Subject: Blade mount for our wafer dicing saw

We build wafer dicing saws and need a blade mount: the set that clamps a thin, ring-shaped diamond blade on the air spindle. We need 600 sets a year, in batches of 50. This is a premium product, so accuracy comes before price. A precision turning and grinding shop will make it; there is no budget for forming tools.

The blades have a 40 mm bore, are 54 to 58 mm across and up to 1 mm thick. At least 0.8 mm of blade must stand clear all round, and never more than 4 mm. The spindle runs at 40,000 rpm with 1.8 kW, its highest torque, anticlockwise seen from the front. The blade must hold twice that torque. Its seating face must run true within 2 µm, and balance must stay within G2.5 after every blade change. The set may weigh 350 g.

The spindle nose is a 1:5 taper, 16 mm at the large end and 10.5 mm long. An M6 bolt with a 16 x 3 mm washer pulls the mount on with 4,200 N. From 1 mm behind the large end the shaft is 20 mm across. The housing is 13 mm behind the large end, the splash cover 30 mm ahead of it. Our puller has an M18x1 thread. Our torque spanner fits four 2.5 mm holes on a 29 mm circle and is set to 2.26 N·m; the spindle can be locked.

Everything is wet with deionised water and silicon dust at 20 to 25 °C. Nothing may rust or flake onto the wafer, and water must not creep back into the air bearing. Operators in gloves change blades often, with the mount left on the spindle. A set put together the wrong way round must not clamp. A worn seating face should be restored on the saw with a stone, by 0.15 mm over its life.

---

**What speed and torque ask for**

All lengths are in mm.

- Drive torque: 1,800 W / 4,189 rad/s = 0.43 N·m, so the blade must hold 0.86 N·m.
- Balance: G2.5 at 4,189 rad/s allows a centre of mass only 0.6 µm off axis. Play between the pieces matters more than their shape.
- Clamp force: with friction of 0.15 to 0.20 at the nut, 2.26 N·m gives about 540 to 400 N.
- Rim size: a 52 rim leaves (54 − 52)/2 = 1 of the smallest blade clear and 3 of the largest. Its speed is 109 m/s, where a plain steel ring carries ρv² = 93 MPa.

**Where the blade sits, and what clamps it**

The set has three pieces: a mount on the taper, a loose front flange and a nut.

| Choice | Taken | Alternative | Why it loses |
|---|---|---|---|
| Blade position | Around the taper, 9.5 ahead of its large end | Ahead of the bolt head | Taper seat, washer and head take 11 + 3 + 6 = 20, leaving 10 before the cover; the blade and this clamp take 18 |
| Clamp | Plain flange and separate nut | One threaded flange | It would scrub round on the blade. Even the least thread play could shift its 102 g by 0.026: 2.7 g·mm, or G36 |
| Centring the flange | Band 0.5 wide, play 0.005 | The same play over the bore's full 2.1 cylinder | The diagonal is 25.08 in a bore of 25, so it jams when tilted |
| Mount's outside | 45° cone behind the rim | Straight 52 cylinder over that length | It adds about 61 g and takes the set to 368 g |

The boss is hollow, so the centre bolt sits inside it. With the thickest blade, the set reaches 9.5 + 15 + 1 + 2 = 27.5 ahead of the taper's large end; the last 2 are the nut's rim and its gap.

**Seating on the spindle**

The taper bore is 11 long for a nose of 10.5. The washer therefore pulls on the mount and not on the nose. Its seat is a ring from 14.2 to 16, or 43 mm², so 4,200 N gives 98 MPa. Both taper edges are broken by 0.2 to keep burrs out of the fit.

With friction of 0.15, the taper's normal force is 4,200/(0.0995 + 0.149) = 16,900 N. At a mean radius of 7.47 it holds 19 N·m. Spin opens the bore; an estimate still to be tested leaves about 4 N·m at top speed until the bolt is retightened after the first run.

A pocket of 17 takes the washer, and the puller thread lies in front of it. Behind the taper, a mouth of 22 clears the shaft by 1 all round.

**Seating the blade**

A pilot of 39.99 centres the blade, and a 20° cone leads onto it. The pilot's cylinder stands only 0.5 in front of the seating face, so the blade can tilt off without binding.

The blade is squared by a narrow land from 49 to 51.4. Inside the land the face is dished by up to 0.35, and the pilot runs on down into the dish at full size. A stone can therefore take off 0.2 and still leave 0.15 of the dish at the pilot. The land widens from 1.2 to about 4 as this happens.

The front flange has a matching land and a recess 1.8 deep. The pilot is 1.2 high, so 0.6 stays free even with no blade, or 0.4 after refacing, and only the lands take the clamp force.

**Keeping the clamp shut at speed**

The flange's web is 2.7 thick and starts 1.8 from the blade. The cone in front of the rim and the grip collar lie on the far side of the web, so their pull turns the land towards the blade. With the web at the outer end, that weight would open the clamp. The nut presses close to the bore, on a ring from 26.1 to 28.4, so the web acts as a spring.

One land holds 0.15 × 400 N × 25.1 = 1.5 N·m at rest. Spin takes off about 40 N, an estimate still to be tested, which leaves 1.36 N·m.

The nut has an M24x1 thread, right-handed so that cutting drag tightens it. With any blade it covers the boss's full crest: 5 less a chamfer of 0.7, or 4.3 turns. At 540 N the shear is about 2 MPa. The boss is thinnest where the two thread run-outs overlap, with a 2.0 wall.

At a blade change, the flange's whole play and the thread's least play, 0.026, can put the set out by 0.33 + 0.94 = 1.27 g·mm. So the nut has eight M2 holes between its spanner holes, for stainless set screws 2 to 4 long, tightened on the bottom. The longest weighs about 0.06 g, which gives 0.87 g·mm on its radius of 14.5. A millimetre of length changes this by at most 0.019 g × 14.5 = 0.28 g·mm. With holes every 45°, the steps combine to leave at most 0.3 of that, or 0.08 g·mm. Together, the screws on one side reach 2.4 × 0.87 = 2.1 g·mm, enough for a nut shifted by (2.1 − 0.33)/36 = 0.05. The thread's widest play would allow 0.32, so before release the nut needs a centring band of its own, which isn't in the model yet; how closely the flanks alone centre it is to be tested. The spanner's pins are too thick to enter these holes.

**Changing a blade in gloves**

The flange ends in a collar of 42 over a neck of 39, 14 ahead of the blade, for the fingers to pull on. Cones of 20° lead onto the centring band and out of the thread's run-out, so the bore doesn't catch on its way on or off.

The flange is 15 deep, like the boss. Put on backwards, it rests on the pilot and holds the nut's thread 2.65 short of the boss. A reversed nut hides its spanner holes, but fingers could still start a plain one on the thread. So the nut has a rim of 40 at its front, wider than the flange's well of 37. Reversed, the rim rests on the flange's front, level with the boss's tip, and the thread can't start. After refacing, the boss stands out by 0.2 at most, and by 0.6 if the flange is reversed too; both are less than its chamfer of 0.7. The right way round, the rim stays 0.5 clear of the flange.

**Keeping water out of the bearing**

Behind the cone, the mount narrows to a neck of 31 and then steps up to a collar of 36. Water creeping back meets this step and is thrown off its edge. The collar ends 1.5 short of the housing.

**Materials and making**

Every face is bare, passivated stainless, as a plating could flake. With no forming tools, all three pieces are turned from bar.

| Piece | Material | Process | What it asks of the shape |
|---|---|---|---|
| Mount | 17-4PH, bought aged to 35 HRC | Turn in two set-ups; grind taper, pilot, band and land in one holding; lap the land | Run-outs for threading and grinding; a dish of 4.4° that a turning tool reaches; a neck open to the tool |
| Front flange | 17-4PH, aged to 44 HRC after turning | Turn in two set-ups, age, grind; hone the bore to its own mount; lap the land | A cylindrical rim to hold; a raised land; a 30° flare under the grip |
| Blade nut | 303 | Turn and thread, drill and tap, grind the pressing face | Thread and pressing face cut in one chucking; evenly spaced holes |

The flange is harder than the mount, and the nut is a softer, different grade, both against galling. Flange and nut are balanced singly, then the mount with both on it. Nothing is bought in but bar and the balance screws; bolt, washer and blade belong to the saw.

**Order of assembly**

1. Wash and inspect the pieces.
2. Slide the flange on, land to land, and run the nut on finger tight for shipping.
3. On the saw, lock the spindle, remove nut and flange, seat the mount and tighten the centre bolt.
4. Run the spindle, retighten the bolt and reface the land.
5. Fit blade, flange and nut, tighten to 2.26 N·m, then balance with the set screws in the nut.

**Check against the brief**

| Target | Verdict |
|---|---|
| 600 a year, no forming tools | No forming tools: met, all bar work. 600 a year means 12 batches of 50; the hours for grinding, lapping and balancing are still to be worked out |
| Premium cost | Not costed |
| Blade clear by 0.8 to 4 | Met: 1 to 3 |
| Blades up to 1 thick | Met: the band stays in the bore, with 4.3 full turns of thread |
| 40,000 rpm | To be tested; estimated peak 105 MPa in the flange, against a yield above 800 |
| Twice the drive torque | 3.5 times at rest; estimated 3.2 at speed, to be tested |
| Runout of 2 µm | To be tested on the spindle after refacing |
| G2.5 after a blade change | Missed at worst: between balancing and refitting, the flange can shift by its whole play, 66 g × 0.005 = 0.33 g·mm, or G4.5, and any shift of the nut, or of the blade in its play of 0.01, adds to it. The balance screws can correct this while the nut shifts by 0.05 at most, which is to be tested and which the thread alone doesn't ensure, but only on a saw with a vibration pickup |
| 350 g | Met: 205 + 66 + 36 = 307 g |
| Housing and cover | Met: 11.5 of 13 behind, 27.5 of 30 ahead |
| Spindle, puller and spanner | Met: 1:5 bore, 16 at its large end and 11 long for the nose of 10.5; mouth of 22 for the shaft of 20; M18x1; four 2.5 holes on a 29 circle |
| No rust or flaking | Bare stainless throughout; rust to be tested in the saw's water |
| Water kept from the bearing | To be tested |
| Gloved blade change | To be tested, above all with the M2 balance screws, which are small for gloved fingers, and with silicon dust in the flange's play of 0.005 |
| Wrong way round | Met: with the flange or the nut reversed, the nut can't start on its thread |
| Refacing by 0.15 | Met: 0.2 available |

**What this design gives up**

- Balance can leave G2.5 after a blade change through the flange's play alone. Only its thread flanks centre the nut; if it shifted by the 0.026 that even the thread's least play allows, its 36 g would add 0.94 g·mm, or G13. So every blade change must end with balancing on the saw, to 0.6 µm × 307 g = 0.18 g·mm, and takes longer. This needs a vibration pickup on the saw. Whether it has one, and where one would sit if not, must be settled with the saw's makers before release; the model doesn't have it.
- Flange and mount are a matched pair and can't be swapped between sets.
- The thread is short, as in any ring nut.
- The centre bolt must be retightened after the first run.

design.py (build123d, millimetres) builds the pieces and their assembly, and ends with product, the parts list, where each made piece names the folder of its shop programs. Its other words: bodies: what moves as one, the first standing still; joints: a tree, each at 0 in the pose drawn; stops: copies that meet at the end of a range; followers: pushed along until they touch; order: each copy with the way it comes from, and how far; show: about six seconds of the product at work; stands: false if it is held, hung or bolted down; mounted: what a wall, door or bench holds; comes_out: pulls right out; spins: how it spins; part_of: the larger machine; yearly: how many are made in a year; spec: the ratings, loads, sizes and flows of such a product.

FILE: design.py
from math import radians, tan

from build123d import *


# Both flanges; z = 0 is the plane of the blade
RIM_D = 52
EDGE = 0.3
LAND_BORE = 49  # inner edge of the lands that pinch the blade
BOSS_D = 25  # sliding fit of the front flange
BOSS_PLAY = 0.005
ROOT_R = 0.5

# Threads, ISO metric fine 6H/6g, right-handed
PITCH = 1
NUT_THREAD = 24  # M24x1
PULLER_THREAD = 18  # M18x1 for the puller that frees the taper
THREAD_L = 5.5
CREST_L = 5  # the nut thread then slopes into its run-out, so that the front flange doesn't catch behind it
THREAD_CHAMFER = 0.7
RUNOUT_W = 2 * PITCH
NUT_RUNOUT_D = 22.4
PULLER_RUNOUT_D = 18.4

# Mount
MOUNT_H = 21
MOUNT_RIM = 3.5
CONE_ANGLE = 45
COLLAR_D = 36
COLLAR_H = 5
COLLAR_CHAMFER = 1
NECK_D = 31  # groove under the collar
NECK_R = 1
MOUTH_D = 22
MOUTH_DEPTH = 11.5
MOUTH_CHAMFER = 0.5
TAPER_D = 16  # seat of the spindle nose, at its large end
TAPER = 1 / 5  # ISO 1119 cone 1:5
TAPER_L = 11
TAPER_EDGE = 0.2  # keeps burrs out of both ends of the taper
BLADE_BORE = 40  # blade flange for a hubless ring blade
PILOT_PLAY = 0.01
PILOT_H = 1.2
LAND_RELIEF = 0.35  # the pilot runs on behind the land at full size, so the land may be refaced by 0.2
BAND_W = 0.5  # blade and front flange are centred by bands too short to wedge, and squared by the land
LEAD_ANGLE = 20  # cones that lead onto both bands
BAND_Z = -3.2  # the boss's band stays in the bore with blades up to 1 thick
BOSS_ROOT_D = 24
BOSS_L = 7.5
POCKET_D = PULLER_THREAD - PITCH  # room for the spindle's M6 centre bolt and its own 16 x 3 washer

# Front flange: a thin web near the blade, with the weight of rim and grip behind it, so that spin doesn't open the clamp
FLANGE_RIM = 4.5
RECESS_DEPTH = 1.8  # inside the land; clears the pilot
WEB = 2.7
WELL_D = 37  # takes the nut
FLANGE_CONE_H = 4.5
GRIP_NECK_D = 39
GRIP_D = 42  # undercut collar for the fingers or a flange gripper
GRIP_W = 1
GRIP_ANGLE = 30

# Blade nut
NUT_RIM_D = 40  # wider than the front flange's well; the wrong way round, it keeps the nut off its thread
NUT_RIM_W = 1.5
NUT_RIM_GAP = 0.5  # the rim stays clear of the front flange
NUT_D = 34
NUT_HEAD = 7
NUT_NOSE_D = 29  # presses close to the bore, so that the web is the clamp's spring
NUT_BORE_D = 25.5  # clears the boss's lead-in
NUT_BORE_DEPTH = 2.5
NUT_CHAMFER = 0.5
PIN_HOLES = 4  # for the pin spanner; the saw's spindle lock holds against it
PIN_CIRCLE = 29
PIN_D = 2.5
PIN_DEPTH = 4
BALANCE_HOLES = 8  # tapped M2, between the spanner holes; set screws go in as balancing asks, so none is drawn
BALANCE_D = 1.6
BALANCE_DEPTH = 5

PILOT_D = BLADE_BORE - PILOT_PLAY
JOURNAL_D = BOSS_D - BOSS_PLAY
CONE_RISE = 1 / (2 * tan(radians(CONE_ANGLE)))  # height per mm of diameter
LEAD_RISE = 1 / (2 * tan(radians(LEAD_ANGLE)))
PILOT_TIP_D = PILOT_D - (PILOT_H - BAND_W) / LEAD_RISE
BOSS_ROOT_Z = BAND_Z + (JOURNAL_D - BOSS_ROOT_D) * LEAD_RISE
LEAD_Z = BAND_Z - BAND_W - (JOURNAL_D - NUT_RUNOUT_D) * LEAD_RISE
NECK_Z = MOUNT_RIM + (RIM_D - NECK_D) * CONE_RISE
COLLAR_Z = MOUNT_H - COLLAR_H
SHOULDER_Z = MOUNT_H - MOUTH_DEPTH
SEAT_Z = SHOULDER_Z - TAPER_L
TAPER_END_D = TAPER_D - TAPER * TAPER_L
NOSE_L = BOSS_L + RUNOUT_W + THREAD_L
RUNOUT_Z = CREST_L - NOSE_L + (NUT_THREAD - NUT_RUNOUT_D) * LEAD_RISE
FLANGE_H = NOSE_L  # the wrong way round, it keeps the nut off its thread
WELL_Z = -RECESS_DEPTH - WEB
GRIP_NECK_Z = -FLANGE_RIM - FLANGE_CONE_H
FLARE_Z = GRIP_W - FLANGE_H + (GRIP_D - GRIP_NECK_D) / (2 * tan(radians(GRIP_ANGLE)))
NUT_LEAD = NUT_RIM_W + NUT_RIM_GAP  # how far the nut stands ahead of the boss
BLADE_Z = NOSE_L + NUT_LEAD  # the blade's plane in the assembly, which stands on the nut's front
NUT_H = BLADE_Z + WELL_Z
NUT_THREAD_L = NUT_H - NUT_BORE_DEPTH - (NUT_BORE_D - NUT_THREAD) / 2
NUT_OFF = 360 * NOSE_L / PITCH


def circles(builder, *places):
    """The round edges at the given (diameter, z)."""
    return [e for e in builder.edges().filter_by(GeomType.CIRCLE) for d, z in places
            if abs(2 * e.radius - d) < 1e-3 and abs(e.arc_center.Z - z) < 1e-3]


def make_mount():
    with BuildPart() as mount:
        # Rim, cone, neck and collar
        with BuildSketch(Plane.XZ):
            Polygon((0, 0), (RIM_D / 2, 0), (RIM_D / 2, MOUNT_RIM), (NECK_D / 2, NECK_Z), (NECK_D / 2, COLLAR_Z),
                    (COLLAR_D / 2, COLLAR_Z), (COLLAR_D / 2, MOUNT_H), (0, MOUNT_H), align=None)
        revolve(axis=Axis.Z)
        # Dished relief inside the land
        with BuildSketch(Plane.XZ):
            Polygon((PILOT_D / 2, 0), (LAND_BORE / 2, 0), (PILOT_D / 2, LAND_RELIEF), align=None)
        revolve(axis=Axis.Z, mode=Mode.SUBTRACT)
        # Blade pilot, centring band and nut thread, with their lead-ins
        with BuildSketch(Plane.XZ):
            Polygon((0, 0), (0, -NOSE_L), (NUT_THREAD / 2, -NOSE_L), (NUT_THREAD / 2, CREST_L - NOSE_L),
                    (NUT_RUNOUT_D / 2, RUNOUT_Z), (NUT_RUNOUT_D / 2, LEAD_Z), (JOURNAL_D / 2, BAND_Z - BAND_W),
                    (JOURNAL_D / 2, BAND_Z), (BOSS_ROOT_D / 2, BOSS_ROOT_Z), (BOSS_ROOT_D / 2, -PILOT_H),
                    (PILOT_TIP_D / 2, -PILOT_H), (PILOT_D / 2, -BAND_W), (PILOT_D / 2, 0), align=None)
        revolve(axis=Axis.Z)
        # Mouth and spindle taper
        with BuildSketch(Plane.XZ):
            Polygon((0, SEAT_Z), (TAPER_END_D / 2, SEAT_Z), (TAPER_D / 2, SHOULDER_Z), (MOUTH_D / 2, SHOULDER_Z),
                    (MOUTH_D / 2, MOUNT_H), (0, MOUNT_H), align=None)
        revolve(axis=Axis.Z, mode=Mode.SUBTRACT)
        # Puller thread, its run-out and the bolt pocket
        z = -NOSE_L
        for d, end in ((PULLER_THREAD, THREAD_L - NOSE_L), (PULLER_RUNOUT_D, -BOSS_L), (POCKET_D, SEAT_Z)):
            with BuildSketch(Plane.XY.offset(z)):
                Circle(d / 2)
            extrude(amount=end - z, mode=Mode.SUBTRACT)
            z = end
        chamfer(circles(mount, (COLLAR_D, MOUNT_H)), COLLAR_CHAMFER)
        chamfer(circles(mount, (MOUTH_D, MOUNT_H)), MOUTH_CHAMFER)
        chamfer(circles(mount, (NUT_THREAD, -NOSE_L)), THREAD_CHAMFER)
        chamfer(circles(mount, (COLLAR_D, COLLAR_Z), (RIM_D, 0), (PULLER_THREAD, -NOSE_L)), EDGE)
        chamfer(circles(mount, (TAPER_D, SHOULDER_Z), (TAPER_END_D, SEAT_Z)), TAPER_EDGE)
        fillet(circles(mount, (NECK_D, NECK_Z), (NECK_D, COLLAR_Z)), NECK_R)
        fillet(circles(mount, (MOUTH_D, SHOULDER_Z), (BOSS_ROOT_D, -PILOT_H)), ROOT_R)
    return mount.part


def make_front_flange():
    with BuildPart() as flange:
        # Rim
        # Bore, cone and grip collar
        with BuildSketch(Plane.XZ):
            Polygon((BOSS_D / 2, 0), (BOSS_D / 2, -FLANGE_H), (GRIP_D / 2, -FLANGE_H), (GRIP_D / 2, GRIP_W - FLANGE_H),
                    (GRIP_NECK_D / 2, FLARE_Z), (GRIP_NECK_D / 2, GRIP_NECK_Z), (RIM_D / 2, -FLANGE_RIM), (RIM_D / 2, 0),
                    align=None)
        revolve(axis=Axis.Z)
        # Recess inside the land
        with BuildSketch():
            Circle(LAND_BORE / 2)
        extrude(amount=-RECESS_DEPTH, mode=Mode.SUBTRACT)
        # Well for the nut
        with BuildSketch(Plane.XY.offset(WELL_Z)):
            Circle(WELL_D / 2)
        extrude(amount=-NUT_H, mode=Mode.SUBTRACT)
        chamfer(circles(flange, (RIM_D, 0), (BOSS_D, -RECESS_DEPTH), (BOSS_D, WELL_Z), (WELL_D, -FLANGE_H),
                        (GRIP_D, -FLANGE_H)), EDGE)
        fillet(circles(flange, (LAND_BORE, -RECESS_DEPTH), (WELL_D, WELL_Z), (GRIP_NECK_D, GRIP_NECK_Z)), ROOT_R)
    return flange.part


def make_blade_nut():
    with BuildPart() as nut:
        # Rim, head, nose, counterbore and thread
        with BuildSketch(Plane.XZ):
            Polygon((NUT_THREAD / 2, 0), (NUT_RIM_D / 2, 0), (NUT_RIM_D / 2, NUT_RIM_W), (NUT_D / 2, NUT_RIM_W),
                    (NUT_D / 2, NUT_HEAD), (NUT_NOSE_D / 2, NUT_HEAD),
                    (NUT_NOSE_D / 2, NUT_H), (NUT_BORE_D / 2, NUT_H), (NUT_BORE_D / 2, NUT_H - NUT_BORE_DEPTH),
                    (NUT_THREAD / 2, NUT_THREAD_L), align=None)
        revolve(axis=Axis.Z)
        chamfer(circles(nut, (NUT_RIM_D, 0), (NUT_RIM_D, NUT_RIM_W), (NUT_D, NUT_HEAD)), NUT_CHAMFER)
        chamfer(circles(nut, (NUT_THREAD, 0), (NUT_BORE_D, NUT_H), (NUT_NOSE_D, NUT_H)), EDGE)
        fillet(circles(nut, (NUT_D, NUT_RIM_W), (NUT_NOSE_D, NUT_HEAD)), ROOT_R)
        # Spanner holes
        with BuildSketch():
            with PolarLocations(PIN_CIRCLE / 2, PIN_HOLES):
                Circle(PIN_D / 2)
        extrude(amount=PIN_DEPTH, mode=Mode.SUBTRACT)
        # Holes for the balance screws
        with BuildSketch():
            with PolarLocations(PIN_CIRCLE / 2, BALANCE_HOLES, 180 / BALANCE_HOLES):
                Circle(BALANCE_D / 2)
        extrude(amount=BALANCE_DEPTH, mode=Mode.SUBTRACT)
        chamfer(circles(nut, (PIN_D, 0), (BALANCE_D, 0)), EDGE)
    return nut.part


if __name__ == "__main__":
    assembly = Compound(children=[
        Location((0, 0, BLADE_Z)) * make_mount(),  # Mount-1
        Location((0, 0, BLADE_Z)) * make_front_flange(),  # Front flange-1
        Location((0, 0, 0)) * make_blade_nut(),  # Blade nut-1
    ])

product = {
    "name": "Blade mount for a wafer dicing spindle",
    "yearly": 600,
    "part_of": "wafer dicing saw",
    "stands": False,
    "mounted": ["Mount-1"],  # on the spindle's taper; its centre bolt, its washer and the blade are no part of the set
    "pieces": {
        "Mount": {"folder": "mount", "material": "stainless steel 17-4PH", "finish": "polished stainless steel", "threads": [
            {"male": True, "d": NUT_THREAD, "pitch": PITCH, "from": [0, 0, -NOSE_L], "to": [0, 0, THREAD_L - NOSE_L]},
            {"male": False, "d": PULLER_THREAD, "pitch": PITCH, "from": [0, 0, -NOSE_L], "to": [0, 0, THREAD_L - NOSE_L]}]},
        "Front flange": {"folder": "front_flange", "material": "stainless steel 17-4PH", "finish": "polished stainless steel"},
        "Blade nut": {"folder": "blade_nut", "material": "stainless steel 303", "finish": "stainless steel", "threads": [
            {"male": False, "d": NUT_THREAD, "pitch": PITCH, "from": [0, 0, 0], "to": [0, 0, NUT_THREAD_L]}]},
    },
    "bodies": {"mount": ["Mount-1"], "flange": ["Front flange-1"], "nut": ["Blade nut-1"]},
    "joints": [
        {"name": "nut", "type": "screw", "on": "mount", "moves": "nut", "at": [0, 0, 0], "axis": [0, 0, -1], "pitch": PITCH,
         "range": [0, NUT_OFF], "comes_out": True},
        # Unclamped, the front flange can also turn on the boss
        {"name": "flange", "type": "slide", "on": "mount", "moves": "flange", "at": [0, 0, BLADE_Z], "axis": [0, 0, -1],
         "range": [0, NOSE_L], "comes_out": True},
    ],
    "followers": [{"joint": "flange", "between": ["Front flange-1", "Blade nut-1"], "toward": 1}],
    "stops": [{"joint": "nut", "at": 0, "between": ["Blade nut-1", "Front flange-1"]},
              {"joint": "flange", "at": 0, "between": ["Front flange-1", "Mount-1"]}],
    "spins": {"axis": [0, 0, -1], "at": [0, 0, BLADE_Z]},
    "order": [{"put": ["Mount-1"]},
              {"put": ["Front flange-1"], "from": [0, 0, -1], "travel": 22},
              {"put": ["Blade nut-1"], "from": [0, 0, -1], "travel": 40}],
    "show": [{"move": {"nut": NUT_OFF}, "seconds": 2}, {"move": {"nut": 0}, "seconds": 2},
             {"move": {"spin": 1440}, "seconds": 2, "steady": True}],
    "spec": {
        "size": [RIM_D, RIM_D, BLADE_Z + MOUNT_H], "grams": 310, "rpm": 40000, "range_c": [20, 25],
        "wetted": ["Mount-1", "Front flange-1", "Blade nut-1"], "meets": ["deionised water"],
        # Taper, washer seat, puller thread and spanner holes are the saw maker's own sizes
        "mates": [["Mount-1", "blade flange", [0, 0, BLADE_Z], [0, 0, -1]], ["Mount-1", f"M{PULLER_THREAD}x{PITCH}"],
                  ["Mount-1", "spindle taper 1:5", [0, 0, BLADE_Z + SHOULDER_Z], [0, 0, 1]],
                  ["Mount-1", "washer seat", [0, 0, BLADE_Z + SEAT_Z], [0, 0, -1]],
                  ["Front flange-1", "clamping land", [0, 0, BLADE_Z], [0, 0, 1]], ["Blade nut-1", f"PCD {PIN_CIRCLE}"]],
        # The nut's torque, the clamping force that it gives, and the pull of the spindle's M6 bolt at 5 Nm
        "loads": [{"joint": "nut", "newton_metres": 2.26}, {"on": "Front flange-1", "newtons": 540, "way": [0, 0, 1]},
                  {"on": "Mount-1", "newtons": 4200, "way": [0, 0, 1], "at": [0, 0, BLADE_Z + SEAT_Z]}],
    },
}
